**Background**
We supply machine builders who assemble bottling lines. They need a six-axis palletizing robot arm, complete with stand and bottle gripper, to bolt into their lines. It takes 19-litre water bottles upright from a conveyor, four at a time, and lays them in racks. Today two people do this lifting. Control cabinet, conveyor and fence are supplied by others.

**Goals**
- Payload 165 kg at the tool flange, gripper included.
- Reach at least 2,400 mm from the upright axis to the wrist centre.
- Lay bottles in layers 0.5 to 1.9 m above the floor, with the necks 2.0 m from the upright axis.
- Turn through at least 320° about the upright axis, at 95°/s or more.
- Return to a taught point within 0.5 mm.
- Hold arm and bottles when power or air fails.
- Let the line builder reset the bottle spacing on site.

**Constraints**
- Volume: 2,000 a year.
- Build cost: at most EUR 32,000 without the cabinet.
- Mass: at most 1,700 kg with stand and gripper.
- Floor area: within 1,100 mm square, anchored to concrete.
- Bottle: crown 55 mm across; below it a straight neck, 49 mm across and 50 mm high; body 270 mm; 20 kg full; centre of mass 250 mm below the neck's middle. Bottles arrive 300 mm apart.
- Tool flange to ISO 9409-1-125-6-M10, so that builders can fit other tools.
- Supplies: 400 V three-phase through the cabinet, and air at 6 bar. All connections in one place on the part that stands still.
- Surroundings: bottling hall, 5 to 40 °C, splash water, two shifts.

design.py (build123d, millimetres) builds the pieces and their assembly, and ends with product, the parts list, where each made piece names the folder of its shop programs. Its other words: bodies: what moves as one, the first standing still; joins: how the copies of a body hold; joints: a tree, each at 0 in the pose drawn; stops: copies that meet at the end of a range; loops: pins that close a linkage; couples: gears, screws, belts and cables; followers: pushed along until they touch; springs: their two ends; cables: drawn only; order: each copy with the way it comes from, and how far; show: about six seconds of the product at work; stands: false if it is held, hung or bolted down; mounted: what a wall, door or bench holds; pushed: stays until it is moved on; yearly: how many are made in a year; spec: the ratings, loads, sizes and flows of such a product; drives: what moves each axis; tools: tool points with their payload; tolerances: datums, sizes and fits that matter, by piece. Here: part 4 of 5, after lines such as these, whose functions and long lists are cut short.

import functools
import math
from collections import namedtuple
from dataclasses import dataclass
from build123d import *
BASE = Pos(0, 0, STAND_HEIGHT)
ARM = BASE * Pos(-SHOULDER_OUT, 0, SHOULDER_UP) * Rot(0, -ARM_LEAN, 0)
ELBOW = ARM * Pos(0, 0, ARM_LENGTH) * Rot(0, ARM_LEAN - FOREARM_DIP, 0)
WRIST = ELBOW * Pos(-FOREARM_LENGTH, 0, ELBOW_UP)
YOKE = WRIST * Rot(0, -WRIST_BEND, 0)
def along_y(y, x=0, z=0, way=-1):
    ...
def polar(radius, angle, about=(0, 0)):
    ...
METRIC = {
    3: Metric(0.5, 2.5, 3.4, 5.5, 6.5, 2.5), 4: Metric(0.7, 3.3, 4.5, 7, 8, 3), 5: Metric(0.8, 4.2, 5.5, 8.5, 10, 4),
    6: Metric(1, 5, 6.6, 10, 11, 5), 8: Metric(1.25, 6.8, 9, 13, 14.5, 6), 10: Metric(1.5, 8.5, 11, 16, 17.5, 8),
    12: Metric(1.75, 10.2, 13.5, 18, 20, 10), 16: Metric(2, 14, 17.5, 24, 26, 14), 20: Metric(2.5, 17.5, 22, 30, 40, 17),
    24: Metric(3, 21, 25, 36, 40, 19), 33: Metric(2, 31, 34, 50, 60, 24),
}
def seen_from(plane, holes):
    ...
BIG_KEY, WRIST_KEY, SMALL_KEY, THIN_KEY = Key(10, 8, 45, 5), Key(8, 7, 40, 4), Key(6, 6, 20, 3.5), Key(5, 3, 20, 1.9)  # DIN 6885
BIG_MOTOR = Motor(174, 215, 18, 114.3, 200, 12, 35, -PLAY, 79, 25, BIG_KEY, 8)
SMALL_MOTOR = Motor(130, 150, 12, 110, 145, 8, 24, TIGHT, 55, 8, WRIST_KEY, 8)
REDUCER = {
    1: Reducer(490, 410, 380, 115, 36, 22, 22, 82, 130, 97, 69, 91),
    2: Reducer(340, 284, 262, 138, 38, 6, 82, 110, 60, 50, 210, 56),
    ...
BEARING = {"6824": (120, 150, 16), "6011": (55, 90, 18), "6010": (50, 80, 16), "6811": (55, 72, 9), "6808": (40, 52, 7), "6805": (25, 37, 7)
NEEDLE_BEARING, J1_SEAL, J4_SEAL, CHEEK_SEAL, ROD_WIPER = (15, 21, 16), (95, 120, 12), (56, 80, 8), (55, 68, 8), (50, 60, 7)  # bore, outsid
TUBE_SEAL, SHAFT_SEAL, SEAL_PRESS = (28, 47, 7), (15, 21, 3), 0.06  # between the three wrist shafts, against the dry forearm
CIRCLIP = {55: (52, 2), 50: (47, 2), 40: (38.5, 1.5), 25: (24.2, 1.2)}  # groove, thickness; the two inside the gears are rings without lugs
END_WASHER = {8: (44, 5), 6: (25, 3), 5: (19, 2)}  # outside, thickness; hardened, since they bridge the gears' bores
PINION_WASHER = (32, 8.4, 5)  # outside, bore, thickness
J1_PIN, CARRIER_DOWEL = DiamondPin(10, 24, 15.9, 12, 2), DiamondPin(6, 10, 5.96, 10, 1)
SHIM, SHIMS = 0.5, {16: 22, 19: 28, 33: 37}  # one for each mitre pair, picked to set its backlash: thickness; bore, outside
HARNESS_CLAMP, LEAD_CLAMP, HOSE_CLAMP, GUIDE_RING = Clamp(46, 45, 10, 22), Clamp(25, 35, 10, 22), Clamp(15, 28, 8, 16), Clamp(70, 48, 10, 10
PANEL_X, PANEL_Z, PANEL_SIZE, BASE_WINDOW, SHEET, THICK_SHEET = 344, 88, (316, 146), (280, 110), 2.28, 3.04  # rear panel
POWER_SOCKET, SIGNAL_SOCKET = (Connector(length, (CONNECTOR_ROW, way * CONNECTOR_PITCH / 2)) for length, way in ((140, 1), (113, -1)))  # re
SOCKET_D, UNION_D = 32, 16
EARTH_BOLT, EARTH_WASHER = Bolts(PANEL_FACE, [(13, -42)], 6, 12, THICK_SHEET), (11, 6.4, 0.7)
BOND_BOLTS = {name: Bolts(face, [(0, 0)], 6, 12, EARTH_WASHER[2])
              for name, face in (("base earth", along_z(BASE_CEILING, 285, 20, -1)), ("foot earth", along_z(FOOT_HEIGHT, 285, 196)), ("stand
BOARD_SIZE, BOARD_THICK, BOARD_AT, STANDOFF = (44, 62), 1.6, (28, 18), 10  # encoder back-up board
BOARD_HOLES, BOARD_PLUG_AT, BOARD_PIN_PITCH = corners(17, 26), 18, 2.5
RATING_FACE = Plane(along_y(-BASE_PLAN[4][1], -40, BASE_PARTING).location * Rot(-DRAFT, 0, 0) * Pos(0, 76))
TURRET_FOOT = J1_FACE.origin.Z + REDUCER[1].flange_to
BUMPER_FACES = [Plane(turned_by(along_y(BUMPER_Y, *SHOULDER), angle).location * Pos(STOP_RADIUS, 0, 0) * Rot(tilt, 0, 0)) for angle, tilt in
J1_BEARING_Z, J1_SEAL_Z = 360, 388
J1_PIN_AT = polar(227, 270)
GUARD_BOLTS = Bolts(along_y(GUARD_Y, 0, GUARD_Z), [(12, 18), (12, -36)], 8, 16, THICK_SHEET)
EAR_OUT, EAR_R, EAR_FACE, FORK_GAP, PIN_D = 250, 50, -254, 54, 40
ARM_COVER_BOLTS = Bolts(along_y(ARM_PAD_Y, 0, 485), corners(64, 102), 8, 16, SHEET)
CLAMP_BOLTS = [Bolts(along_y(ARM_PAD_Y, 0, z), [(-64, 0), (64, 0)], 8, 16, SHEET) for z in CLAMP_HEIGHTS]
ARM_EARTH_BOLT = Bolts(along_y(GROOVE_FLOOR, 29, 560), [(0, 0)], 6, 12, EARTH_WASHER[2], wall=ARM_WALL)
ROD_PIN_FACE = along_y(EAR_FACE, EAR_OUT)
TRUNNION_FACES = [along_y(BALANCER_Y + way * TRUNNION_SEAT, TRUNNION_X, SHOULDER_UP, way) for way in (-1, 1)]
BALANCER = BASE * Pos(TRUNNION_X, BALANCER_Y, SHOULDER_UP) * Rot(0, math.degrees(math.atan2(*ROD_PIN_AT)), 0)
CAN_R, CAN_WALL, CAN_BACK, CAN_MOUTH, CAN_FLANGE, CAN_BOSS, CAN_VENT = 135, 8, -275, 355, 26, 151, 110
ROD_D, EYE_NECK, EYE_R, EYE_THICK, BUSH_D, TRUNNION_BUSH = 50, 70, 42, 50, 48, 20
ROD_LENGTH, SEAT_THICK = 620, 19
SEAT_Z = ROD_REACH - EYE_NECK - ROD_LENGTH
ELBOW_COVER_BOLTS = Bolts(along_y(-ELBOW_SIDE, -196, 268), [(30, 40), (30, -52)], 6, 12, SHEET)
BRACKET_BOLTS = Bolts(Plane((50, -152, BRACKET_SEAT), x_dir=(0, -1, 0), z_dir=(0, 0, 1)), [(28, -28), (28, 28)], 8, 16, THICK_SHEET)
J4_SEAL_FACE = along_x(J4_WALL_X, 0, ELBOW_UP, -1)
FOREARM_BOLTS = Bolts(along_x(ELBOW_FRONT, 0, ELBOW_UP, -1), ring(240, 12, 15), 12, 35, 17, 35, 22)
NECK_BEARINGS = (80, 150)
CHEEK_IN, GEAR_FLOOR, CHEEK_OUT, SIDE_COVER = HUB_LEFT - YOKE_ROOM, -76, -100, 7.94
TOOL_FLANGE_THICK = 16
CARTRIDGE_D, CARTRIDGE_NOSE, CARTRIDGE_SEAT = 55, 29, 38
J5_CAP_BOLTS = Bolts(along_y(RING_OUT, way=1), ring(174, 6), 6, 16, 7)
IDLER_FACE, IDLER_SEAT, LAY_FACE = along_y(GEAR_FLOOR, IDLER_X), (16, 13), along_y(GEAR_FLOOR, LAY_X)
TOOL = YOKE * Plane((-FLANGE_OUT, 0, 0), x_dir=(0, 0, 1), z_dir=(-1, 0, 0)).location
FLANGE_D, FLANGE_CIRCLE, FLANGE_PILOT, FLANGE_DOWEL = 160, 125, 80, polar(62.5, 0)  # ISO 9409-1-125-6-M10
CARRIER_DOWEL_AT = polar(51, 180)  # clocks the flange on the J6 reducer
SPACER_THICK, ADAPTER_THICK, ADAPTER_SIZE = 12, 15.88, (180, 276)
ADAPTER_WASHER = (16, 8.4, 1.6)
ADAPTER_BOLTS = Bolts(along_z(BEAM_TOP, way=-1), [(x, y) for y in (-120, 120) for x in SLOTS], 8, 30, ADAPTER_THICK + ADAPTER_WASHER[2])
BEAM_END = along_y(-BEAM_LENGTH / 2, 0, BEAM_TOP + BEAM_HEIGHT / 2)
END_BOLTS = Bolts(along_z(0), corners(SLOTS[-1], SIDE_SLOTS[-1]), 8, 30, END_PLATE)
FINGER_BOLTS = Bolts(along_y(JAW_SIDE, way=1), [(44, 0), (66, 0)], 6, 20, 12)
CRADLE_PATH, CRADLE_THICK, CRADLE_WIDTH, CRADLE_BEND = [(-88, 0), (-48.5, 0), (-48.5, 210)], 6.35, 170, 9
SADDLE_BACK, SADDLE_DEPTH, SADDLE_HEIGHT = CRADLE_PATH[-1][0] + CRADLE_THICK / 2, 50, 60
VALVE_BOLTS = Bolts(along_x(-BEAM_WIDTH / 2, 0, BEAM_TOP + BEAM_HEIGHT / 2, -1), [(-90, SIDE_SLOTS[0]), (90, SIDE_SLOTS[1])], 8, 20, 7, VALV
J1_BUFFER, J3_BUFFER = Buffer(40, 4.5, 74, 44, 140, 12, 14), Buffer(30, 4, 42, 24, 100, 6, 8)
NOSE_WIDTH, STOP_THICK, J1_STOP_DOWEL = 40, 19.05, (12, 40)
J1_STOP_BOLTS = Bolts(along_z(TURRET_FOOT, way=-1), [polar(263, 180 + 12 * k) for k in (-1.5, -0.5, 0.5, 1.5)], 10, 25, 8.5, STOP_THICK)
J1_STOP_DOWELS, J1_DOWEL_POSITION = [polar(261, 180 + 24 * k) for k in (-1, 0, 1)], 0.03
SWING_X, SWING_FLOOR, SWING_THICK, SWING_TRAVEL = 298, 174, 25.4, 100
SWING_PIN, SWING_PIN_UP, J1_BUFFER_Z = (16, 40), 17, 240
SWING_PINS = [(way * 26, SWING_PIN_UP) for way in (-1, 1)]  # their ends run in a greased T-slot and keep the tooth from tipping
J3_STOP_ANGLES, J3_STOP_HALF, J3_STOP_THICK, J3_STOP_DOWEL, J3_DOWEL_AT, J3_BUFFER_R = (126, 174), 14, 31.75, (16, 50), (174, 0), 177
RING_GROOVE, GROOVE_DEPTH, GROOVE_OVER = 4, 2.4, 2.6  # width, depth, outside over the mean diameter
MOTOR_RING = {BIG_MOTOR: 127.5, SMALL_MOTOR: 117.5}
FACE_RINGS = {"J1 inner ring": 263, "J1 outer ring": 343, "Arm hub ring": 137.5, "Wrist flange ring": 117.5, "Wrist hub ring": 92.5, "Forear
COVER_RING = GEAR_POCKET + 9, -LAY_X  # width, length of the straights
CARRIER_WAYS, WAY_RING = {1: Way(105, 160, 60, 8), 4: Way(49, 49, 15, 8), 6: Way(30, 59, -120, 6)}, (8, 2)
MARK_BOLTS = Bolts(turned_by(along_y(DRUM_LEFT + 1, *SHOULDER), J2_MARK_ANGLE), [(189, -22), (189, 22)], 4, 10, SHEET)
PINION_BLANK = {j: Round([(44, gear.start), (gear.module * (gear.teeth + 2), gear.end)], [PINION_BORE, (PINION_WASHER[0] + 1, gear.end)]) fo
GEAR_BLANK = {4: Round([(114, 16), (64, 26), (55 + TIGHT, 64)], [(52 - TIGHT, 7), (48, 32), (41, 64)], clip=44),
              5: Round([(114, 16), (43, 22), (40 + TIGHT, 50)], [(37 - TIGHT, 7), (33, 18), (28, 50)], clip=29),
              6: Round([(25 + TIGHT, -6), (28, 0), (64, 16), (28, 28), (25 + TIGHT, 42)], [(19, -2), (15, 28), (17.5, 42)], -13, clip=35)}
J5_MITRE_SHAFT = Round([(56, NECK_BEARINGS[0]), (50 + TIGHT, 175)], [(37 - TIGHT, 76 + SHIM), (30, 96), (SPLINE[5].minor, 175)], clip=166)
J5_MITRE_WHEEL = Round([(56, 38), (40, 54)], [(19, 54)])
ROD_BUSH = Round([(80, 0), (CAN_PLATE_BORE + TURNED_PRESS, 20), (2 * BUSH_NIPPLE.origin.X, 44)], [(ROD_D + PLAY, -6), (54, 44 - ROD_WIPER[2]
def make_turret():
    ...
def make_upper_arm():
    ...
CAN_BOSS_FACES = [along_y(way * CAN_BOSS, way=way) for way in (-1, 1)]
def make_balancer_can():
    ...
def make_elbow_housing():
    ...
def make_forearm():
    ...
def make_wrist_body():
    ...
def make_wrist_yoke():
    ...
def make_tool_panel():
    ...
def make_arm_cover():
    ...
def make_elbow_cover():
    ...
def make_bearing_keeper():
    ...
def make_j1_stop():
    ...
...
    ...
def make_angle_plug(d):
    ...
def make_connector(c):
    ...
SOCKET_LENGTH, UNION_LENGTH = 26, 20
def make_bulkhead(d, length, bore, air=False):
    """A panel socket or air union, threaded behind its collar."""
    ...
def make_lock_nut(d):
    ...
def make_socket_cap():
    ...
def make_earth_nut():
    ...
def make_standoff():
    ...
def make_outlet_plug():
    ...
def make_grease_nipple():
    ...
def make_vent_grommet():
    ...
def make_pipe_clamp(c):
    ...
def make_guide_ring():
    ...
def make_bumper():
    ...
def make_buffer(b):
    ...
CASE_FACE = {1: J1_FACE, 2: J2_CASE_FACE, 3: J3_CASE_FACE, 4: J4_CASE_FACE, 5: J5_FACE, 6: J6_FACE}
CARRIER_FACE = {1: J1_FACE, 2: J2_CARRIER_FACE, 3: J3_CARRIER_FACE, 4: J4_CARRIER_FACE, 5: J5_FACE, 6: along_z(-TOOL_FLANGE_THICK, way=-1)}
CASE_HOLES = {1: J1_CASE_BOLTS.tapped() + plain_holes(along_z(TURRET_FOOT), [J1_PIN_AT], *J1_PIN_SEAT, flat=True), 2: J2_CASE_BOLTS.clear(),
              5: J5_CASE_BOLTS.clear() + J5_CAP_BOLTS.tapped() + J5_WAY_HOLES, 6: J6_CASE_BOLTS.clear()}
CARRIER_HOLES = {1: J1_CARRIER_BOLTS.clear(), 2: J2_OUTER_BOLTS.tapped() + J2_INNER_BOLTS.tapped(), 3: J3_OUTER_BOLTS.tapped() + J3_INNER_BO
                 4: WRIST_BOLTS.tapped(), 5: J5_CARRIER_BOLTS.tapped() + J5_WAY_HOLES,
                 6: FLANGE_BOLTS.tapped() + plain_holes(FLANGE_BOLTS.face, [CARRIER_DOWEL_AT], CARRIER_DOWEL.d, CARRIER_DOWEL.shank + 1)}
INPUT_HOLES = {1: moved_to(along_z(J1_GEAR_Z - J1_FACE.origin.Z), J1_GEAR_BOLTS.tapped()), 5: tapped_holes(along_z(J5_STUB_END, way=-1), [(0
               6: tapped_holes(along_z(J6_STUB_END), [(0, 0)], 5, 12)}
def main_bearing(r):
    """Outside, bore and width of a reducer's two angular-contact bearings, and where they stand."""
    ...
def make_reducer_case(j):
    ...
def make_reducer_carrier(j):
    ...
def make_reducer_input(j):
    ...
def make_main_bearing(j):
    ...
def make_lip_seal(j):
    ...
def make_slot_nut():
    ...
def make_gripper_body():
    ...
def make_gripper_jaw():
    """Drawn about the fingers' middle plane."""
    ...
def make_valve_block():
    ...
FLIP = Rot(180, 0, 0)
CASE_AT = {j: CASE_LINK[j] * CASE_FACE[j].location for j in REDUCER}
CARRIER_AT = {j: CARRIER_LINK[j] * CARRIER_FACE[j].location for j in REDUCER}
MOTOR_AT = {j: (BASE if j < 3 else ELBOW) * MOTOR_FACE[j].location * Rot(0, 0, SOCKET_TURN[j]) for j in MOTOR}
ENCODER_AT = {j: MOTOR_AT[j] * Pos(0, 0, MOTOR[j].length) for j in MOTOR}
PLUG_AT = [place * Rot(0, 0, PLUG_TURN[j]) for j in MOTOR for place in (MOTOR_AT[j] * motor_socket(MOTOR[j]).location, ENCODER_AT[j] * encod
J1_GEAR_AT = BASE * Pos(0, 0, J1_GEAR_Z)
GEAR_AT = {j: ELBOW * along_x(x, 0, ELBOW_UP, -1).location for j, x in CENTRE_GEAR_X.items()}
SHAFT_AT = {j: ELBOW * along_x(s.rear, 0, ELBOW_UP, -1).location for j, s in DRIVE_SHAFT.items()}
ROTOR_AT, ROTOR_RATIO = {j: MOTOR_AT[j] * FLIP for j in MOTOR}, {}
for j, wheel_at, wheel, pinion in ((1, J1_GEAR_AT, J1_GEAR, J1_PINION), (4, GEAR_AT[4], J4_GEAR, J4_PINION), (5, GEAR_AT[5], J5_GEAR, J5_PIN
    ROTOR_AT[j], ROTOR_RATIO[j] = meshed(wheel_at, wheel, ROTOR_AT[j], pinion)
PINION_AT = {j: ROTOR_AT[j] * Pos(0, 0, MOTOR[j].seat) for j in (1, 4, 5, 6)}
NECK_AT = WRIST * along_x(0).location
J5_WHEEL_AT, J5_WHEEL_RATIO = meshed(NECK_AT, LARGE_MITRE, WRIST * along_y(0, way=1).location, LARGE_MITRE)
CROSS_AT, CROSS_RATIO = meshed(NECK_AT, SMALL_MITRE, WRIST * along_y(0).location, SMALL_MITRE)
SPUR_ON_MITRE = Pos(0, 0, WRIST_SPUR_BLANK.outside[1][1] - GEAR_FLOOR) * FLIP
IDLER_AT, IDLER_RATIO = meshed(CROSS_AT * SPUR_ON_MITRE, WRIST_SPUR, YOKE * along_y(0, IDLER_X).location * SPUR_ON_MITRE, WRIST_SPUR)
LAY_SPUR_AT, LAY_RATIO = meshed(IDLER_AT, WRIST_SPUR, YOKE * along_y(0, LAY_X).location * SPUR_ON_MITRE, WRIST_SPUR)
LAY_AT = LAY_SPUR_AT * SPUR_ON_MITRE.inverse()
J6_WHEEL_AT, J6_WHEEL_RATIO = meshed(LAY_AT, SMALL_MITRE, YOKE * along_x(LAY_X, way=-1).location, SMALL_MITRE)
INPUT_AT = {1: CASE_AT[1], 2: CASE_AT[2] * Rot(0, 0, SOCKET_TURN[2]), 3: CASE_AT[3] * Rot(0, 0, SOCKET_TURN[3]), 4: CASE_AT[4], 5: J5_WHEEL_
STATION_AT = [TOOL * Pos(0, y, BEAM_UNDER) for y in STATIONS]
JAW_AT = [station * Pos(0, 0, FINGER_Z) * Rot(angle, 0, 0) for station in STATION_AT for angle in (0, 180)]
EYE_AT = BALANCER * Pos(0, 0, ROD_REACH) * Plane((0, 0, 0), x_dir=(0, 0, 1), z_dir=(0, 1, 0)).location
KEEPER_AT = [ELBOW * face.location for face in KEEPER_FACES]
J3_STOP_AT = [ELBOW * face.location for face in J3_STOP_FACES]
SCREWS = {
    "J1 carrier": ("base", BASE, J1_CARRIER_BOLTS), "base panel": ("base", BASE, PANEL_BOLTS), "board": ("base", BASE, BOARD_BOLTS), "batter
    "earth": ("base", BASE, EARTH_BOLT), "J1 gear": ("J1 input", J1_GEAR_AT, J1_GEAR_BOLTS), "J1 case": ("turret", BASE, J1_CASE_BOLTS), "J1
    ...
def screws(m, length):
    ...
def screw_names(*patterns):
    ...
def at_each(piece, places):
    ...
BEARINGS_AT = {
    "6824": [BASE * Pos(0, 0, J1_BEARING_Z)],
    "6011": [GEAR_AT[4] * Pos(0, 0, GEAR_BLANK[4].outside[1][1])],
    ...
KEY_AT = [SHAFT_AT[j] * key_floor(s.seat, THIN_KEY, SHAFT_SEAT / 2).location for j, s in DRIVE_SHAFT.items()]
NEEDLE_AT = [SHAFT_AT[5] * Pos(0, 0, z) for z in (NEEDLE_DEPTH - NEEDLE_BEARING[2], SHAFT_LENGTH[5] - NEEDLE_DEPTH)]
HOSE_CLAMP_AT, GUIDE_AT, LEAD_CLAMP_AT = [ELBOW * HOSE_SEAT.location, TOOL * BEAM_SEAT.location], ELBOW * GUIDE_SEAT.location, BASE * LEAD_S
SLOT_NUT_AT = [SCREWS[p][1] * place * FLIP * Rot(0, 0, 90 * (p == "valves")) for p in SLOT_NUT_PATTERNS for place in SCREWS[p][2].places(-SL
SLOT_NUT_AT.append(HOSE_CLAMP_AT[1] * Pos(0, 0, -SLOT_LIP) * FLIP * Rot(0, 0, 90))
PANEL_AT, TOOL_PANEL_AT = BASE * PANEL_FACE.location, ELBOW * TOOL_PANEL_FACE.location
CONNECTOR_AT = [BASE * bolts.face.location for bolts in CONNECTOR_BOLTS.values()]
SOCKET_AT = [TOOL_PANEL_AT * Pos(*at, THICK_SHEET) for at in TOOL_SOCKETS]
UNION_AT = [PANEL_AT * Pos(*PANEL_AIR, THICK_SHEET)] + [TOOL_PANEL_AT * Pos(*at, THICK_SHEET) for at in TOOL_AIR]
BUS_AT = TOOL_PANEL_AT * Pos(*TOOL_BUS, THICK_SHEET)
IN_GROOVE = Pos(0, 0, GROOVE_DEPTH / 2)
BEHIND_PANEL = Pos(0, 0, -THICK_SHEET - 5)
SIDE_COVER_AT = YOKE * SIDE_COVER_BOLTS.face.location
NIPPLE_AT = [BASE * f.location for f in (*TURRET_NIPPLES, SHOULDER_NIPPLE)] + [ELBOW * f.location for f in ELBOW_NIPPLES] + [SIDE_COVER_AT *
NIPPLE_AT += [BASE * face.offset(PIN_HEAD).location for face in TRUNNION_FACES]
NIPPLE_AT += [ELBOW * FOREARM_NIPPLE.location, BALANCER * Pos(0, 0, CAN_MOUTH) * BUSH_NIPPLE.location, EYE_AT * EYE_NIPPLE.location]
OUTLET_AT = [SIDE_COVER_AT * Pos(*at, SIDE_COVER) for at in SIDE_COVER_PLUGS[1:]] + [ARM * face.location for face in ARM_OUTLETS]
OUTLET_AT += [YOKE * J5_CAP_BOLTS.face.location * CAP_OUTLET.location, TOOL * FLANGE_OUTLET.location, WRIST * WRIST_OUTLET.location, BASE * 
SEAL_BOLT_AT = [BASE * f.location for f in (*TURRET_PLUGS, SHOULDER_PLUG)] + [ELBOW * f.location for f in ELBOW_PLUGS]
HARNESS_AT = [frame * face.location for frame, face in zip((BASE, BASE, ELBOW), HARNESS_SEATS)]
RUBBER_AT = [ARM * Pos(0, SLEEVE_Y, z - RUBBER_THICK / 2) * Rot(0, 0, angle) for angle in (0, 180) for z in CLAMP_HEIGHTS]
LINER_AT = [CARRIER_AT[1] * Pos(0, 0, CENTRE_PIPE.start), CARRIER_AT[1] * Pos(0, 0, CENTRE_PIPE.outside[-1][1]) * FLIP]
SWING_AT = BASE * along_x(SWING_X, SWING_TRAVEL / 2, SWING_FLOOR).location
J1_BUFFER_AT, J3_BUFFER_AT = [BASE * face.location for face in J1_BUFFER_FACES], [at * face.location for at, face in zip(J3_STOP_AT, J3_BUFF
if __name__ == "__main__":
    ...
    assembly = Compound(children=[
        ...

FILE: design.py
        *at_each(make_standoff(), [PANEL_AT * Pos(*BOARD_AT) * Pos(*at, THICK_SHEET) * FLIP for at in BOARD_HOLES]),  # Standoff
        CONNECTOR_AT[0] * make_connector(POWER_SOCKET),  # Power socket-1
        CONNECTOR_AT[1] * make_connector(SIGNAL_SOCKET),  # Signal socket-1
        BASE * RATING_FACE.location * make_rating_plate(),  # Rating plate-1
        SWING_AT * Pos(0, 0, -SWING_THICK / 2) * make_swing_stop(),  # Swing stop-1
        *at_each(make_ring(SWING_PIN[0], 0, SWING_PIN[1]), [SWING_AT * Pos(*at, -SWING_PIN[1] / 2) for at in SWING_PINS]),  # Swing pin
        *at_each(make_buffer(J1_BUFFER), J1_BUFFER_AT),  # J1 buffer
        *at_each(make_bulkhead(SOCKET_D, SOCKET_LENGTH, 24), SOCKET_AT),  # Panel socket
        *at_each(make_lock_nut(SOCKET_D), [at * BEHIND_PANEL for at in SOCKET_AT]),  # Socket nut
        *at_each(make_bulkhead(UNION_D, UNION_LENGTH, 8, True), UNION_AT),  # Air union
        *at_each(make_lock_nut(UNION_D), [at * BEHIND_PANEL for at in (*UNION_AT, BUS_AT)]),  # Union nut
        BUS_AT * make_bulkhead(UNION_D, UNION_LENGTH, 11),  # Bus socket-1
        *at_each(make_socket_cap(), [at * Pos(0, 0, SOCKET_LENGTH) for at in SOCKET_AT[::2]]),  # Socket cap
        *at_each(make_ring(*EARTH_WASHER), [BASE * EARTH_BOLT.places(0)[0] * FLIP, ARM * ARM_EARTH_BOLT.places(0)[0], *(BASE * bolts.face.location for bolts in BOND_BOLTS.values())]),  # Toothed washer
        BASE * EARTH_BOLT.places(-EARTH_WASHER[2])[0] * FLIP * make_earth_nut(),  # Earth nut-1
        *at_each(make_pipe_clamp(HARNESS_CLAMP), HARNESS_AT),  # Harness clamp
        LEAD_CLAMP_AT * make_pipe_clamp(LEAD_CLAMP),  # Lead clamp-1
        *at_each(make_pipe_clamp(HOSE_CLAMP), HOSE_CLAMP_AT),  # Hose clamp
        GUIDE_AT * make_guide_ring(),  # Guide ring-1
        CARRIER_AT[1] * make_centre_pipe(),  # Centre pipe-1
        *at_each(make_pipe_liner(), LINER_AT),  # Pipe liner
        J1_GEAR_AT * make_j1_centre_gear(),  # J1 centre gear-1
        BASE * make_turret(),  # Turret-1
        BASE * J1_STOP_BOLTS.face.location * make_j1_stop(),  # J1 stop-1
        *at_each(make_ring(J1_STOP_DOWEL[0], 0, J1_STOP_DOWEL[1]), [BASE * Pos(*at, TURRET_FOOT - STOP_THICK) for at in J1_STOP_DOWELS]),  # J1 stop dowel
        BASE * Pos(0, 0, J1_SEAL_Z) * make_ring(J1_SEAL[1], J1_SEAL[0], J1_SEAL[2]),  # Pipe seal-1
        BASE * Pos(*J1_PIN_AT, TURRET_FOOT) * FLIP * make_diamond_pin(J1_PIN),  # Turret dowel-1
        *at_each(make_bumper(), [BASE * face.location for face in BUMPER_FACES]),  # J2 bumper
        BASE * MARK_BOLTS.face.location * make_mark_plate(),  # Mark plate-1
        BASE * GUARD_BOLTS.face.location * make_cable_guard(),  # Cable guard-1
        *at_each(make_trunnion_pin(), [BASE * face.location for face in TRUNNION_FACES]),  # Trunnion pin
        ARM * make_upper_arm(),  # Upper arm-1
        ARM * ARM_COVER_BOLTS.face.location * make_arm_cover(),  # Arm cover-1
        *at_each(make_cable_clamp(), [ARM * bolts.face.location for bolts in CLAMP_BOLTS]),  # Cable clamp
        *at_each(make_clamp_rubber(), RUBBER_AT),  # Clamp rubber
        ARM * ROD_PIN_FACE.location * make_rod_pin(),  # Rod pin-1
        BALANCER * make_balancer_can(),  # Balancer can-1
        BALANCER * Pos(0, 0, CAN_MOUTH) * make_balancer_plate(),  # Balancer plate-1
        BALANCER * Pos(0, 0, CAN_MOUTH) * make_rod_bush(),  # Rod bush-1
        BALANCER * Pos(0, 0, CAN_MOUTH + ROD_BUSH.inside[1][1]) * make_seal(ROD_WIPER),  # Rod wiper-1
        *at_each(make_ring(BUSH_D, PIN_D, TRUNNION_BUSH), [BALANCER * face.offset(-TRUNNION_BUSH).location for face in CAN_BOSS_FACES]),  # Trunnion bush
        BALANCER * Pos(0, 0, SEAT_Z) * make_balancer_rod(),  # Balancer rod-1
        BALANCER * Pos(0, 0, SEAT_Z) * make_spring_seat(),  # Spring seat-1
        BALANCER * Pos(0, 0, SEAT_Z) * make_outer_spring(),  # Outer spring-1
        BALANCER * Pos(0, 0, SEAT_Z) * make_inner_spring(),  # Inner spring-1
        BALANCER * Pos(0, 0, SEAT_Z - SEAT_THICK) * FLIP * make_hex_bolt(33, 60, 50, 21),  # Bolt M33x60-1
        BALANCER * Pos(0, 0, SEAT_Z + ROD_LENGTH - 42) * make_ring(24, 0, 70),  # Stud M24x70-1
        BALANCER * Pos(0, 0, CAN_BACK) * make_vent_grommet(),  # Vent grommet-1
        EYE_AT * make_rod_eye(),  # Rod eye-1
        EYE_AT * make_eye_bush(),  # Eye bush-1
        ELBOW * make_elbow_housing(),  # Elbow housing-1
        ELBOW * make_forearm(),  # Forearm-1
        ELBOW * J4_SEAL_FACE.location * FLIP * make_seal(J4_SEAL),  # J4 input seal-1
        *at_each(make_j3_stop(), J3_STOP_AT),  # J3 stop
        *at_each(make_ring(J3_STOP_DOWEL[0], 0, J3_STOP_DOWEL[1]), [at * Pos(*J3_DOWEL_AT, -J3_STOP_DOWEL[1] / 2) for at in J3_STOP_AT]),  # J3 stop dowel
        *at_each(make_buffer(J3_BUFFER), J3_BUFFER_AT),  # J3 buffer
        TOOL_PANEL_AT * make_tool_panel(),  # Tool panel-1
        ELBOW * ELBOW_COVER_BOLTS.face.location * make_elbow_cover(),  # Elbow cover-1
        ELBOW * BRACKET_BOLTS.face.location * make_harness_bracket(),  # Harness bracket-1
        CASE_AT[1] * make_reducer_case(1),  # J1 reducer case-1
        CARRIER_AT[1] * make_reducer_carrier(1),  # J1 reducer carrier-1
        INPUT_AT[1] * make_reducer_input(1),  # J1 reducer input-1

        *at_each(make_main_bearing(1), [CASE_AT[1] * Pos(0, 0, z) for z in main_bearing(REDUCER[1])[1]]),  # J1 main bearing
        CASE_AT[1] * Pos(0, 0, REDUCER[1].case_from) * make_lip_seal(1),  # J1 lip seal-1
        CASE_AT[1] * Pos(0, 0, REDUCER[1].flange_to + 4.25) * make_o_ring(REDUCER[1].body - GROOVE_DEPTH),  # J1 case ring-1
        CASE_AT[2] * make_reducer_case(2),  # J2 reducer case-1
        CARRIER_AT[2] * make_reducer_carrier(2),  # J2 reducer carrier-1
        INPUT_AT[2] * make_reducer_input(2),  # J2 reducer input-1
        *at_each(make_main_bearing(2), [CASE_AT[2] * Pos(0, 0, z) for z in main_bearing(REDUCER[2])[1]]),  # J2 main bearing
        CASE_AT[2] * Pos(0, 0, REDUCER[2].case_from) * make_lip_seal(2),  # J2 lip seal-1
        CASE_AT[2] * Pos(0, 0, REDUCER[2].flange_to + 4.25) * make_o_ring(REDUCER[2].body - GROOVE_DEPTH),  # J2 case ring-1
        CASE_AT[3] * make_reducer_case(3),  # J3 reducer case-1
        CARRIER_AT[3] * make_reducer_carrier(3),  # J3 reducer carrier-1
        INPUT_AT[3] * make_reducer_input(3),  # J3 reducer input-1
        *at_each(make_main_bearing(3), [CASE_AT[3] * Pos(0, 0, z) for z in main_bearing(REDUCER[3])[1]]),  # J3 main bearing
        CASE_AT[3] * Pos(0, 0, REDUCER[3].case_from) * make_lip_seal(3),  # J3 lip seal-1
        CASE_AT[3] * Pos(0, 0, REDUCER[3].flange_to + 4.25) * make_o_ring(REDUCER[3].body - GROOVE_DEPTH),  # J3 case ring-1
        CASE_AT[4] * make_reducer_case(4),  # J4 reducer case-1
        CARRIER_AT[4] * make_reducer_carrier(4),  # J4 reducer carrier-1
        INPUT_AT[4] * make_reducer_input(4),  # J4 reducer input-1
        *at_each(make_main_bearing(4), [CASE_AT[4] * Pos(0, 0, z) for z in main_bearing(REDUCER[4])[1]]),  # J4 main bearing
        CASE_AT[4] * Pos(0, 0, REDUCER[4].case_from) * make_lip_seal(4),  # J4 lip seal-1
        CASE_AT[4] * Pos(0, 0, REDUCER[4].flange_to + 4.25) * make_o_ring(REDUCER[4].body - GROOVE_DEPTH),  # J4 case ring-1
        CASE_AT[5] * make_reducer_case(5),  # J5 reducer case-1
        CARRIER_AT[5] * make_reducer_carrier(5),  # J5 reducer carrier-1
        INPUT_AT[5] * make_reducer_input(5),  # J5 reducer input-1
        *at_each(make_main_bearing(5), [CASE_AT[5] * Pos(0, 0, z) for z in main_bearing(REDUCER[5])[1]]),  # J5 main bearing
        CASE_AT[5] * Pos(0, 0, REDUCER[5].case_from) * make_lip_seal(5),  # J5 lip seal-1
        CASE_AT[5] * Pos(0, 0, REDUCER[5].flange_to + 4.25) * make_o_ring(REDUCER[5].body - GROOVE_DEPTH),  # J5 case ring-1
        CASE_AT[6] * make_reducer_case(6),  # J6 reducer case-1
        CARRIER_AT[6] * make_reducer_carrier(6),  # J6 reducer carrier-1
        INPUT_AT[6] * make_reducer_input(6),  # J6 reducer input-1
        *at_each(make_main_bearing(6), [CASE_AT[6] * Pos(0, 0, z) for z in main_bearing(REDUCER[6])[1]]),  # J6 main bearing
        CASE_AT[6] * Pos(0, 0, REDUCER[6].case_from) * make_lip_seal(6),  # J6 lip seal-1
        CASE_AT[6] * Pos(0, 0, REDUCER[6].flange_to + 4.25) * make_o_ring(REDUCER[6].body - GROOVE_DEPTH),  # J6 case ring-1
        *at_each(make_motor(BIG_MOTOR), [MOTOR_AT[j] for j in (1, 2, 3)]),  # Large motor
        *at_each(make_rotor(BIG_MOTOR), [ROTOR_AT[j] for j in (1, 2, 3)]),  # Large rotor
        *at_each(make_brake(BIG_MOTOR), [ENCODER_AT[j] * Pos(0, 0, -12 - BRAKE_LENGTH) for j in (1, 2, 3)]),  # Large brake
        *at_each(make_encoder(), [ENCODER_AT[j] for j in (1, 2, 3)]),  # Large encoder
        *at_each(make_o_ring(MOTOR_RING[BIG_MOTOR]), [MOTOR_AT[j] * IN_GROOVE for j in (1, 2, 3)]),  # Large motor ring
        *at_each(make_motor(SMALL_MOTOR), [MOTOR_AT[j] for j in (4, 5, 6)]),  # Wrist motor
        *at_each(make_rotor(SMALL_MOTOR), [ROTOR_AT[j] for j in (4, 5, 6)]),  # Wrist rotor
        *at_each(make_brake(SMALL_MOTOR), [ENCODER_AT[j] * Pos(0, 0, -12 - BRAKE_LENGTH) for j in (4, 5, 6)]),  # Wrist brake
        *at_each(make_encoder(), [ENCODER_AT[j] for j in (4, 5, 6)]),  # Wrist encoder
        *at_each(make_o_ring(MOTOR_RING[SMALL_MOTOR]), [MOTOR_AT[j] * IN_GROOVE for j in (4, 5, 6)]),  # Wrist motor ring
        CARRIER_AT[1] * IN_GROOVE * make_o_ring(FACE_RINGS["J1 inner ring"]),  # J1 inner ring-1
        CARRIER_AT[1] * IN_GROOVE * make_o_ring(FACE_RINGS["J1 outer ring"]),  # J1 outer ring-1
        *at_each(make_o_ring(FACE_RINGS["Arm hub ring"]), [CARRIER_AT[j] * IN_GROOVE for j in (2, 3)]),  # Arm hub ring
        CARRIER_AT[4] * IN_GROOVE * make_o_ring(FACE_RINGS["Wrist flange ring"]),  # Wrist flange ring-1
        CARRIER_AT[5] * IN_GROOVE * make_o_ring(FACE_RINGS["Wrist hub ring"]),  # Wrist hub ring-1
        CARRIER_AT[6] * Pos(*polar(CARRIER_WAYS[6].outlet, CARRIER_WAYS[6].angle), 0.4 * WAY_RING[1]) * make_way_ring(),  # Grease way ring-1
        ELBOW * FOREARM_BOLTS.face.location * FLIP * IN_GROOVE * make_o_ring(FACE_RINGS["Forearm ring"]),  # Forearm ring-1
        SIDE_COVER_AT * FLIP * IN_GROOVE * make_o_ring(*COVER_RING),  # Side cover ring-1
        *at_each(make_angle_plug(MOTOR_PLUG), PLUG_AT[::2]),  # Motor plug
        *at_each(make_angle_plug(ENCODER_PLUG), PLUG_AT[1::2]),  # Encoder plug
        PINION_AT[1] * make_j1_pinion(),  # J1 pinion-1
        PINION_AT[4] * make_j4_pinion(),  # J4 pinion-1
        PINION_AT[5] * make_j5_pinion(),  # J5 pinion-1
        PINION_AT[6] * make_j6_pinion(),  # J6 pinion-1
        GEAR_AT[4] * make_j4_centre_gear(),  # J4 centre gear-1
        SHAFT_AT[4] * make_j4_drive_tube(),  # J4 drive tube-1
        GEAR_AT[5] * make_j5_centre_gear(),  # J5 centre gear-1
        SHAFT_AT[5] * make_j5_drive_tube(),  # J5 drive tube-1
        GEAR_AT[6] * make_j6_centre_gear(),  # J6 centre gear-1
        SHAFT_AT[6] * make_j6_drive_shaft(),  # J6 drive shaft-1
        *at_each(make_needle_bearing(), NEEDLE_AT),  # Needle bearing
        CASE_AT[4] * Pos(0, 0, REDUCER[4].nose) * make_seal(TUBE_SEAL),  # J5 tube seal-1
        NEEDLE_AT[1] * Pos(0, 0, NEEDLE_BEARING[2] + 1) * make_seal(SHAFT_SEAL),  # J6 shaft seal-1
        *at_each(make_bearing_keeper(), KEEPER_AT),  # Bearing keeper
        GEAR_AT[4] * Pos(0, 0, GEAR_BLANK[4].clip) * make_circlip(55),  # Circlip 55-1
        GEAR_AT[5] * Pos(0, 0, GEAR_BLANK[5].clip) * make_circlip(40),  # Circlip 40-1
        GEAR_AT[6] * Pos(0, 0, GEAR_BLANK[6].clip) * make_circlip(25),  # Circlip 25-1
        NECK_AT * Pos(0, 0, J5_MITRE_SHAFT.clip) * make_circlip(50),  # Circlip 50-1
        *at_each(make_thin_key(), KEY_AT),  # Key
        WRIST * make_wrist_body(),  # Wrist body-1
        YOKE * make_wrist_yoke(),  # Wrist yoke-1
        SIDE_COVER_AT * make_side_cover(),  # Side cover-1
        YOKE * J5_CAP_BOLTS.face.location * make_j5_cap(),  # J5 cap-1
        *at_each(make_outlet_plug(), OUTLET_AT),  # Outlet plug
        NECK_AT * make_j5_mitre_shaft(),  # J5 mitre shaft-1
        J5_WHEEL_AT * make_j5_mitre_wheel(),  # J5 mitre wheel-1
        *at_each(make_j6_mitre_gear(), [NECK_AT, CROSS_AT, LAY_AT, J6_WHEEL_AT]),  # J6 mitre gear
        NECK_AT * Pos(0, 0, NECK_BEARINGS[0] + BEARING["6010"][2]) * make_neck_spacer(),  # Neck spacer-1
        NECK_AT * Pos(0, 0, NECK_BEARINGS[1] + BEARING["6010"][2]) * make_neck_sleeve(),  # Neck sleeve-1
        NECK_AT * Pos(0, 0, CARTRIDGE_NOSE + BEARING["6805"][2]) * make_mitre_spacer(),  # Mitre spacer-1
        J5_WHEEL_AT * Pos(0, 0, J5_MITRE_WHEEL.outside[-1][1]) * make_shim(19, SMALL_KEY),  # Shim 19-1
        NECK_AT * Pos(0, 0, -GEAR_FLOOR) * make_shim(33),  # Shim 33-1
        J6_WHEEL_AT * Pos(0, 0, -GEAR_FLOOR) * make_shim(16),  # Shim 16-1
        CROSS_AT * make_bearing_cartridge(),  # Bearing cartridge-1
        YOKE * LAY_FACE.offset(GEAR_FLOOR).location * make_lay_cartridge(),  # Lay cartridge-1
        YOKE * along_y(CHEEK_IN).location * make_seal(CHEEK_SEAL),  # Cheek seal-1
        *at_each(make_wrist_spur_gear(), [CROSS_AT * SPUR_ON_MITRE, LAY_SPUR_AT]),  # Wrist spur gear
        IDLER_AT * make_idler_gear(),  # Idler gear-1
        YOKE * IDLER_FACE.location * make_idler_stud(),  # Idler stud-1
        *at_each(make_bearing("6824", False), BEARINGS_AT["6824"]),  # Bearing 6824 inner
        *at_each(make_bearing("6824", True), BEARINGS_AT["6824"]),  # Bearing 6824 outer
        *at_each(make_bearing("6011", False), BEARINGS_AT["6011"]),  # Bearing 6011 inner
        *at_each(make_bearing("6011", True), BEARINGS_AT["6011"]),  # Bearing 6011 outer
        *at_each(make_bearing("6808", False), BEARINGS_AT["6808"]),  # Bearing 6808 inner
        *at_each(make_bearing("6808", True), BEARINGS_AT["6808"]),  # Bearing 6808 outer
        *at_each(make_bearing("6010", False), BEARINGS_AT["6010"]),  # Bearing 6010 inner
        *at_each(make_bearing("6010", True), BEARINGS_AT["6010"]),  # Bearing 6010 outer
        *at_each(make_bearing("6811", False), BEARINGS_AT["6811"]),  # Bearing 6811 inner
        *at_each(make_bearing("6811", True), BEARINGS_AT["6811"]),  # Bearing 6811 outer
        *at_each(make_bearing("6201", False), BEARINGS_AT["6201"]),  # Bearing 6201 inner
        *at_each(make_bearing("6201", True), BEARINGS_AT["6201"]),  # Bearing 6201 outer
        *at_each(make_bearing("6205", False), BEARINGS_AT["6205"]),  # Bearing 6205 inner
        *at_each(make_bearing("6205", True), BEARINGS_AT["6205"]),  # Bearing 6205 outer
        *at_each(make_bearing("6805", False), BEARINGS_AT["6805"]),  # Bearing 6805 inner
        *at_each(make_bearing("6805", True), BEARINGS_AT["6805"]),  # Bearing 6805 outer
        SCREWS["J1 pinion"][1] * make_end_washer(8),  # End washer M8-1
        *at_each(make_ring(*PINION_WASHER), [SCREWS[f"J{j} pinion"][1] for j in PINION_BLANK]),  # Pinion washer
        SCREWS["J5 wheel"][1] * make_end_washer(6),  # End washer M6-1
        *at_each(make_end_washer(5), [SCREWS[p][1] for p in ("cross", "lay", "J6 wheel", "idler")]),  # End washer M5
        *at_each(make_grease_nipple(), NIPPLE_AT),  # Grease nipple
        *at_each(make_hex_bolt(12, 15, 18, 7.5), SEAL_BOLT_AT),  # Seal bolt
        TOOL * make_tool_flange(),  # Tool flange-1
        TOOL * Pos(*CARRIER_DOWEL_AT, -TOOL_FLANGE_THICK) * Rot(0, 0, 90) * make_diamond_pin(CARRIER_DOWEL),  # Carrier dowel-1
        TOOL * Pos(*FLANGE_DOWEL, -14) * make_ring(10, 0, 40),  # Dowel-1
        TOOL * make_tool_spacer(),  # Tool spacer-1
        TOOL * Pos(0, 0, SPACER_THICK) * make_adapter_plate(),  # Adapter plate-1
        *at_each(make_ring(*ADAPTER_WASHER), [TOOL * place for place in ADAPTER_BOLTS.places(ADAPTER_THICK)]),  # Washer M8
        TOOL * BEAM_END.location * FLIP * make_gripper_beam(),  # Gripper beam-1
        TOOL * BEAM_END.location * make_beam_end_plate(),  # Beam end plate-1
        *at_each(make_slot_nut(), SLOT_NUT_AT),  # Slot nut
        TOOL * VALVE_BOLTS.face.location * make_valve_block(),  # Valve block-1
        *at_each(make_gripper_body(), STATION_AT),  # Gripper body
        *at_each(make_gripper_jaw(), JAW_AT),  # Gripper jaw
        *at_each(make_gripper_finger(), JAW_AT),  # Gripper finger
        *at_each(make_bottle_cradle(), STATION_AT),  # Bottle cradle
        *at_each(make_cradle_pad(), [at * Pos(0, 0, CRADLE_PATH[-1][1] - SADDLE_HEIGHT - 4) for at in STATION_AT]),  # Cradle pad
        *screws(3, 6),  # Screw M3x6
        *screws(3, 8),  # Screw M3x8
        *screws(4, 10),  # Screw M4x10
        *screws(5, 12),  # Screw M5x12
        *screws(6, 12),  # Screw M6x12
        *screws(6, 16),  # Screw M6x16
        *screws(6, 20),  # Screw M6x20
        *screws(8, 16),  # Screw M8x16
        *screws(8, 20),  # Screw M8x20
        *screws(8, 25),  # Screw M8x25
        *screws(8, 30),  # Screw M8x30
        *screws(8, 35),  # Screw M8x35
        *screws(8, 55),  # Screw M8x55
        *screws(10, 25),  # Screw M10x25
        *screws(10, 30),  # Screw M10x30
        *screws(10, 35),  # Screw M10x35
        *screws(12, 30),  # Screw M12x30
        *screws(12, 35),  # Screw M12x35
        *screws(12, 45),  # Screw M12x45
        *screws(12, 60),  # Screw M12x60
        *screws(12, 70),  # Screw M12x70
        *screws(16, 45),  # Screw M16x45
        *screws(16, 60),  # Screw M16x60
        *screws(16, 120),  # Screw M16x120
    ])


# ================================================================ The product
def copies(piece, *numbers):
    return [f"{piece}-{n}" for n in numbers]


def first(*pieces):
    return [f"{piece}-1" for piece in pieces]


def point(frame, *at):
    return list((frame * Pos(*at)).position)


def heading(frame, *way):
    return list(((frame * Pos(*(way or (0, 0, 1)))).position - frame.position).normalized())


def female(holes):
    return [{"male": False, "d": h.tap, "pitch": METRIC[h.tap].pitch, "from": list(h.at), "to": list(h.at + h.along * h.tap_depth)} for h in holes if h.tap]


def thread(d, pitch, start, end, male=True):
    return [{"male": male, "d": d, "pitch": pitch, "from": [0, 0, start], "to": [0, 0, end]}]


def stud(clamp):
    return thread(clamp.m, METRIC[clamp.m].pitch, 0, -1.5 * clamp.m)


def plug_thread(face, d):
    return [{"male": False, "d": d, "pitch": 1, "from": list(face.origin), "to": list(face.offset(-10).origin)}]


def bought(name, finish, material="steel", grams=None, **more):
    return {"bought": name, "finish": finish, "material": material, **({"grams": grams} if grams else {}), **more}


def bought_ring(*size):
    return bought("O-ring {} x {}".format(*ring_size(*size)), "black rubber", "rubber NBR")


YELLOW, GREY, NEAR_BLACK, BLACK = "#e8b400 paint", "#5c5c55 paint", "#26261f paint", "blackened steel"
IRON, GEAR_STEEL, MILD, SHEET_STEEL, C45, ALUMINIUM = "ductile iron", "case-hardening steel 16MnCr5", "mild steel S235", "steel DC01", "steel C45", "aluminium 6061-T6"
WEAR_STEEL = "wear steel 450 HB"
MADE = [
    (MILD, GREY, ["Stand top", "Stand leg", "Stand rail", "Stand foot"]),
    (IRON, NEAR_BLACK, ["Base"]),
    (IRON, YELLOW, ["Turret", "Upper arm", "Balancer can", "Elbow housing", "Forearm", "Wrist body", "Wrist yoke", "Rod eye"]),
    (SHEET_STEEL, NEAR_BLACK, ["Base panel", "Mark plate"]),
    (MILD, NEAR_BLACK, ["Bottle cradle"]),
    (WEAR_STEEL, BLACK, ["Swing stop"]),
    (WEAR_STEEL, YELLOW, ["J1 stop"]),
    (SHEET_STEEL, YELLOW, ["Cable guard", "Arm cover", "Cable clamp", "Tool panel", "Elbow cover", "Harness bracket"]),
    (MILD, YELLOW, ["J3 stop", "Balancer plate"]),
    (ALUMINIUM, YELLOW, ["Side cover", "J5 cap"]),
    (GEAR_STEEL, "steel", ["J1 pinion", "J4 pinion", "J5 pinion", "J6 pinion", "J1 centre gear", "J4 centre gear", "J5 centre gear", "J6 centre gear",
                           "J5 mitre shaft", "J5 mitre wheel", "J6 mitre gear", "Wrist spur gear", "Idler gear"]),
    ("alloy steel 42CrMo4", "steel", ["J4 drive tube", "J5 drive tube", "J6 drive shaft"]),
    (C45, "steel", ["Centre pipe", "Neck spacer", "Neck sleeve", "Mitre spacer", "Bearing cartridge", "Lay cartridge", "Idler stud"]),
    (C45, BLACK, ["Rod pin", "Trunnion pin", "Spring seat", "Tool flange"]),
    (C45, "chrome", ["Balancer rod"]),
    ("phosphor bronze", "bronze", ["Rod bush"]),
    (SHEET_STEEL, BLACK, ["Bearing keeper"]),
    ("spring steel", BLACK, ["Outer spring", "Inner spring"]),
    (ALUMINIUM, "black anodised aluminium", ["Tool spacer"]),
    (ALUMINIUM, "aluminium", ["Adapter plate", "Gripper finger", "Rating plate"]),
    ("aluminium 6063-T6", "#77776f anodised aluminium", ["Gripper beam"]),
    (ALUMINIUM, "#4a5a8c paint", ["Beam end plate"]),
    ("rubber EPDM", "black rubber", ["Cradle pad", "Clamp rubber"]),
    ("FR4", "green plastic", ["Backup board"]),
]
PIECES = {name: {"folder": name.lower().replace(" ", "_"), "material": material, "finish": finish} for material, finish, names in MADE for name in names}
for j, r in REDUCER.items():
    unit = f"cycloidal reducer {r.outside} mm, ratio {r.ratio}, with main bearings and lip seals"
    (race, core, wide), _ = main_bearing(r)
    shares = [(r.body**2 - race**2) * r.length + (r.outside**2 - r.body**2) * (r.flange_to - r.flange_from), (core**2 - r.bore**2) * r.length, r.bore**2 * r.length / 3, (race**2 - core**2) * wide]
    grams = [round(1000 * r.kg * share / (sum(shares) + shares[-1])) for share in shares]
    PIECES |= {
        f"J{j} reducer case": bought(unit, "black paint", grams=grams[0], threads=female(seen_from(CASE_FACE[j], CASE_HOLES[j]))),
        f"J{j} reducer carrier": bought(unit, BLACK, grams=grams[1], threads=female(seen_from(CARRIER_FACE[j], CARRIER_HOLES[j]))),
        f"J{j} reducer input": bought(unit, "steel", grams=grams[2], threads=female(INPUT_HOLES.get(j, []))),
        f"J{j} main bearing": bought(unit, "steel", grams=grams[3]),
        f"J{j} lip seal": bought(unit, "black rubber", "rubber NBR"),
        f"J{j} case ring": bought_ring(r.body - GROOVE_DEPTH),
    }
for size, m, rating, grams in (("Large", BIG_MOTOR, "5.5 kW 30 Nm 4000 rpm", 25000), ("Wrist", SMALL_MOTOR, "2.5 kW 12 Nm 3000 rpm", 15000)):
    unit = f"AC servo motor 400 V {rating} with brake, thermal protector and absolute encoder"
    PIECES |= {
        f"{size} motor": bought(unit, "black paint", grams=0.62 * grams, threads=plug_thread(motor_socket(m), MOTOR_PLUG)),
        f"{size} rotor": bought(unit, "steel", grams=0.26 * grams, threads=female(shaft_end_hole(m))),
        f"{size} brake": bought(unit, "steel", grams=0.09 * grams),
        f"{size} encoder": bought(unit, "#c0281e plastic", "PA6-GF30", 0.03 * grams, threads=plug_thread(encoder_socket(), ENCODER_PLUG)),
        f"{size} motor ring": bought_ring(MOTOR_RING[m]),
    }
GRIPPER = "pneumatic parallel gripper cylinder, two 40 mm pistons, 6 bar 620 N, 20 mm a jaw, with jaw sensors and pilot check valve"
PIECES |= {
    **{f"Screw M{b.m}x{b.length}": {"bought": f"ISO4762 M{b.m}x{b.length}", "finish": BLACK} for _, _, b in SCREWS.values()},
    **{f"Screw M{b.m}x{b.length}": {"bought": f"ISO4762 M{b.m}x{b.length}", "finish": "zinc steel"} for b in (FINGER_BOLTS, END_BOLTS, ADAPTER_BOLTS)},
    **{f"Bearing {n} {part}": bought("{} {} x {} x {}, clearance C3".format(f"open ball bearing {n}" if n == "6205" else f"sealed ball bearing {n}-2RS", *size), "steel")
       for n, size in BEARING.items() for part in ("inner", "outer")},
    **{f"Circlip {d}": bought(f"circlip DIN 471 {d}" if d > 40 else f"circlip without lugs, snap ring SW {d}", BLACK, "spring steel", flexible=True) for d in CIRCLIP},
    **{f"Shim {bore}": bought(f"shim washer {bore} x {d} x {SHIM}", "steel") for bore, d in SHIMS.items()},
    **{name: bought(f"rubber-lined pipe clamp {c.bore} with M{c.m} stud", finish, grams=grams, threads=stud(c))
       for name, c, finish, grams in (("Harness clamp", HARNESS_CLAMP, YELLOW, 110), ("Lead clamp", LEAD_CLAMP, YELLOW, 70), ("Hose clamp", HOSE_CLAMP, "zinc steel", 45))},
    "Guide ring": bought(f"hose guide ring {GUIDE_RING.bore} with M{GUIDE_RING.m} stud", "zinc steel", threads=stud(GUIDE_RING)),
    "Pipe liner": bought("flanged plastic bush 80 x 85 x 100", "black plastic", "acetal (POM)"),
    "Needle bearing": bought("sealed drawn-cup needle bearing HK1516-2RS {} x {} x {}".format(*NEEDLE_BEARING), "steel"),
    "J4 input seal": bought("oil seal {} x {} x {}".format(*J4_SEAL), "black rubber", "rubber NBR"),
    "Cheek seal": bought("oil seal {} x {} x {}".format(*CHEEK_SEAL), "black rubber", "rubber NBR"),
    "Rod wiper": bought("metal-cased rod wiper {} x {} x {}".format(*ROD_WIPER), "black rubber", "rubber NBR"),
    "J5 tube seal": bought("oil seal {} x {} x {}".format(*TUBE_SEAL), "black rubber", "rubber NBR"),
    "J6 shaft seal": bought("oil seal for needle bearings {} x {} x {}".format(*SHAFT_SEAL), "black rubber", "rubber NBR"),
    "Grease way ring": bought("O-ring {} x {}".format(*WAY_RING), "black rubber", "rubber NBR"),
    **{name: bought("hardened dowel pin ISO 8734 {} x {}".format(*size), "steel", "bearing steel 100Cr6")
       for name, size in (("Swing pin", SWING_PIN), ("J1 stop dowel", J1_STOP_DOWEL), ("J3 stop dowel", J3_STOP_DOWEL))},
    **{name: bought(f"one-shot steel crush buffer {b.d} x {b.length}, {b.kn} kN over {b.stroke} mm, with M{b.m} stud", BLACK, threads=thread(b.m, METRIC[b.m].pitch, 0, -b.stud))
       for name, b in (("J1 buffer", J1_BUFFER), ("J3 buffer", J3_BUFFER))},
    "Pinion washer": bought("hardened washer {1} x {0} x {2}".format(*PINION_WASHER), "steel"),
    "Washer M8": {"bought": "ISO7089 M8"},
    **{name: bought("hardened diamond locating pin, shank {} r6 x {}, head {} x {}, lands {}".format(*pin), "steel", "bearing steel 100Cr6")
       for name, pin in (("Turret dowel", J1_PIN), ("Carrier dowel", CARRIER_DOWEL))},
    **{f"End washer M{m}": bought(f"hardened washer {m + 0.4} x {d} x {t}", "steel") for m, (d, t) in END_WASHER.items()},
    **{name: bought_ring(mean) for name, mean in FACE_RINGS.items()},
    "Side cover ring": bought_ring(*COVER_RING),
    "Bolt M20x60": {"bought": "ISO4017 M20x60"},
    "Bolt M33x60": bought("hexagon bolt ISO 8676 M33x2 x 60", BLACK, threads=thread(33, 2, 0, -60)),
    "Stud M24x70": bought("stud DIN 976 M24 x 70", BLACK, threads=thread(24, 3, 0, 70)),
    "Toothed washer": bought("toothed lock washer DIN 6798 A 6.4", "zinc steel", "spring steel"),
    "Earth nut": {"bought": "ISO4032 M6"},
    "Vent grommet": bought(f"blind rubber grommet {CAN_VENT}, pierced", "black rubber", "rubber NBR"),
    "Dowel": {"bought": "ISO2338 10x40"},
    "Standoff": {"bought": f"STANDOFF M3x{STANDOFF}"},
    "Outlet plug": {"bought": "ISO4026 M10x8", "finish": BLACK},
    "Seal bolt": bought("grease outlet seal bolt M12 x 15", "zinc steel", threads=thread(12, 1.75, 0, -15)),
    "Key": bought("parallel key DIN 6885-3 5 x 3 x 20", "steel"),
    "Grease nipple": bought("grease nipple DIN 71412 M10", "zinc steel", threads=thread(10, 1.5, 0, -8)),
    "Pipe seal": bought("oil seal 95 x 120 x 12", "black rubber", "rubber NBR", 80),
    "J2 bumper": bought("rubber bumper 50 x 10 with M10 stud", "black rubber", "rubber NR", 70, threads=thread(10, 1.5, 0, -15)),
    "Trunnion bush": bought("solid bronze bush ISO 4379 40 x 48 x 20", "bronze", "phosphor bronze"),
    "Eye bush": bought("solid bronze bush ISO 4379 40 x 48 x 50, with grease hole and groove", "bronze", "phosphor bronze"),
    "Battery box": bought("battery box with four D cells, 6 V", "black plastic", "ABS", 700),
    "Power socket": bought("keyed rectangular socket 24 B with two locking levers, 630 V, six modules of 3 x 40 A and 4 x 10 A, earthed frame", "#8a8f94 paint", "aluminium", 420),
    "Signal socket": bought("keyed rectangular socket 16 B with two locking levers, 72 poles, 250 V 10 A", "#8a8f94 paint", "aluminium", 280),
    "Panel socket": bought("keyed round panel socket M32, 24 poles, 250 V 10 A", "aluminium", "aluminium", 90, threads=thread(SOCKET_D, 1.5, 0, -SOCKET_LENGTH / 2 - 4)),
    "Socket cap": bought("push-on dust cap for a round socket M32", "#dcdcd2 plastic", "HDPE"),
    "Bus socket": bought("keyed round panel socket M16, 5 poles, 60 V 4 A", "#3c5030 plastic", "PA6-GF30", 15, threads=thread(UNION_D, 1, 0, -UNION_LENGTH / 2 - 4)),
    "Socket nut": bought("lock nut M32x1.5", "zinc steel", threads=thread(SOCKET_D, 1.5, 0, 5, False)),
    "Air union": bought("bulkhead push-in union 8 mm, M16", "chrome", "brass", 35, threads=thread(UNION_D, 1, 0, -UNION_LENGTH / 2 - 4)),
    "Union nut": bought("lock nut M16x1", "zinc steel", threads=thread(UNION_D, 1, 0, 5, False)),

    "Motor plug": bought("keyed angle plug M20, 630 V 40 A", "#4a4f3c paint", "aluminium", 80, threads=thread(MOTOR_PLUG, 1, 0, -9)),
    "Encoder plug": bought("keyed angle plug M16, 10 poles, 60 V 3 A", "#4a4f3c paint", "aluminium", 45, threads=thread(ENCODER_PLUG, 1, 0, -9)),
    "Slot nut": bought("T-slot nut 10, M8", "zinc steel", threads=thread(8, 1.25, 0, 8, False)),
    "Valve block": bought("valve block, four 5/2 double solenoid valves 24 V 1 W, with a check valve in the inlet", "#8a8f94 plastic", "aluminium", 900),
    "Gripper body": bought(GRIPPER, "aluminium", "aluminium", 1400),
    "Gripper jaw": bought(GRIPPER, "steel", grams=300, threads=female(FINGER_BOLTS.tapped())),
}


def motor(j, part="motor"):
    return f"{'Large' if j < 4 else 'Wrist'} {part}-{(j - 1) % 3 + 1}"


def stator(j):
    return [motor(j, part) for part in ("motor", "brake", "encoder", "motor ring")] + [f"Motor plug-{j}", f"Encoder plug-{j}"]


def case(j):
    return first(f"J{j} reducer case", f"J{j} lip seal", f"J{j} case ring") + copies(f"J{j} main bearing", 1, 2)


def inner(number, *which):
    return copies(f"Bearing {number} inner", *(which or [1]))


def outer(number, *which):
    return copies(f"Bearing {number} outer", *(which or [1]))


FOUR, EIGHT = range(1, 5), range(1, 9)
BODIES = {
    "base": first("Base", "Stand top", "J1 reducer carrier", "Centre pipe"),
    "swing stop": first("Swing stop") + copies("Swing pin", 1, 2),
    "turret": first("Turret", "J1 stop", "Pipe seal", "Turret dowel", "Cable guard", "Mark plate", "Lead clamp") + copies("J2 bumper", 1, 2) + copies("Trunnion pin", 1, 2) + case(1) + case(2) + stator(1) + stator(2) + outer("6824")
    + copies("Grease nipple", 1, 2, 6, 7) + copies("Seal bolt", 1, 2) + copies("J1 stop dowel", 1, 2, 3) + ["Harness clamp-2"],
    "arm": first("Upper arm", "Arm cover", "Rod pin", "J2 reducer carrier", "J3 reducer carrier") + copies("Arm hub ring", 1, 2) + copies("Cable clamp", 1, 2) + copies("Outlet plug", 3, 4)
    + copies("Clamp rubber", *FOUR) + ["Toothed washer-2"],
    "can": first("Balancer can", "Balancer plate", "Rod bush", "Outer spring", "Inner spring", "Vent grommet", "Rod wiper") + copies("Trunnion bush", 1, 2) + ["Grease nipple-9"],
    "rod": first("Balancer rod", "Spring seat", "Bolt M33x60", "Stud M24x70", "Rod eye", "Eye bush") + ["Grease nipple-10"],
    "elbow": first("Elbow housing", "Forearm", "Tool panel", "Elbow cover", "Harness bracket", "Forearm ring") + copies("Bearing keeper", 1, 2) + case(3) + case(4) + [c for j in (3, 4, 5, 6) for c in stator(j)] + outer("6011")
    + copies("Grease nipple", 3, 4, 8) + copies("Seal bolt", 3, 4) + copies("Panel socket", 1, 2, 3) + copies("Socket nut", 1, 2, 3) + copies("Air union", 2, 3) + copies("Union nut", 2, 3, 4)
    + [c for piece in ("J3 stop", "J3 stop dowel", "J3 buffer", "Socket cap") for c in copies(piece, 1, 2)] + first("J4 input seal", "Hose clamp", "Guide ring", "Bus socket") + ["Harness clamp-3"] + outer("6805", 8),
    "wrist": first("Wrist body", "J4 reducer carrier", "J5 reducer carrier", "Neck sleeve", "Bearing cartridge", "Wrist flange ring", "Wrist hub ring") + outer("6010", 1, 2) + outer("6805", 4, 5) + inner("6811")
    + ["Outlet plug-7"],
    "yoke": first("Wrist yoke", "Side cover", "Side cover ring", "J5 cap", "Idler stud") + case(5) + case(6) + outer("6811") + outer("6805", 6, 7) + inner("6201")
    + outer("6205") + ["Lay cartridge-1", "Cheek seal-1", "End washer M5-4", "Grease nipple-5"] + copies("Outlet plug", 1, 2, 5),
    "tool": first("Tool flange", "J6 reducer carrier", "Tool spacer", "Adapter plate", "Gripper beam", "Valve block", "Beam end plate", "Carrier dowel", "Grease way ring") + ["Dowel-1", "Hose clamp-2", "Outlet plug-6"]
    + copies("Washer M8", *EIGHT) + copies("Slot nut", *range(1, len(SLOT_NUT_AT) + 1)) + [c for piece in ("Gripper body", "Bottle cradle", "Cradle pad") for c in copies(piece, *FOUR)],
    **{f"jaw {k}": [f"Gripper jaw-{k}", f"Gripper finger-{k}"] for k in EIGHT},
    "J1 input": first("J1 reducer input", "J1 centre gear") + inner("6824"),
    "J1 rotor": [motor(1, "rotor")] + first("J1 pinion", "End washer M8"),
    **{f"J{j} rotor": [motor(j, "rotor"), f"J{j} reducer input-1"] for j in (2, 3)},
    **{f"J{j} rotor": [motor(j, "rotor"), f"J{j} pinion-1", f"Pinion washer-{j - 3}"] for j in (4, 5, 6)},
    "J4 shaft": first("J4 centre gear", "J4 drive tube", "J4 reducer input", "Circlip 55", "Key", "J5 tube seal") + inner("6011") + outer("6808"),
    "J5 shaft": first("J5 centre gear", "J5 drive tube", "J5 mitre shaft", "Circlip 40", "Circlip 50", "Neck spacer", "Mitre spacer", "Shim 33", "J6 shaft seal") + ["Key-2"] + copies("Needle bearing", 1, 2)
    + inner("6808") + inner("6010", 1, 2) + outer("6805", 1, 2, 3),
    "J6 shaft": first("J6 centre gear", "J6 drive shaft", "J6 mitre gear", "Circlip 25") + ["Key-3"] + inner("6805", 1, 2, 3, 8),
    "J5 input": first("J5 reducer input", "J5 mitre wheel", "Shim 19") + ["End washer M6-1"],
    "cross shaft": ["J6 mitre gear-2", "Wrist spur gear-1", "End washer M5-1"] + inner("6805", 4, 5),
    "idler": first("Idler gear") + outer("6201"),
    "lay shaft": ["J6 mitre gear-3", "Wrist spur gear-2", "End washer M5-2"] + inner("6805", 6, 7),
    "J6 input": ["J6 reducer input-1", "J6 mitre gear-4", "Shim 16-1", "End washer M5-3"] + inner("6205"),
}
for pattern, (body_name, _, _) in SCREWS.items():
    BODIES[body_name] += screw_names(pattern)

# bearing, copy: what its inner and its outer ring are pressed on and in
BEARING_SEATS = {
    ("6011", 1): ("J4 centre gear-1", "Forearm-1"), ("6808", 1): ("J5 centre gear-1", "J4 centre gear-1"),
    ("6805", 1): ("J6 centre gear-1", "J5 centre gear-1"), ("6811", 1): ("Bearing cartridge-1", "Wrist yoke-1"), ("6201", 1): ("Idler stud-1", "Idler gear-1"),
    **{("6010", k): ("J5 mitre shaft-1", "Wrist body-1") for k in (1, 2)},
    **{("6805", k): (f"J6 mitre gear-{k // 2}", ("J5 mitre shaft-1", "Bearing cartridge-1", "Lay cartridge-1")[k // 2 - 1]) for k in range(2, 8)},
}
SHAFTS = first("J4 drive tube", "J5 drive tube", "J6 drive shaft")
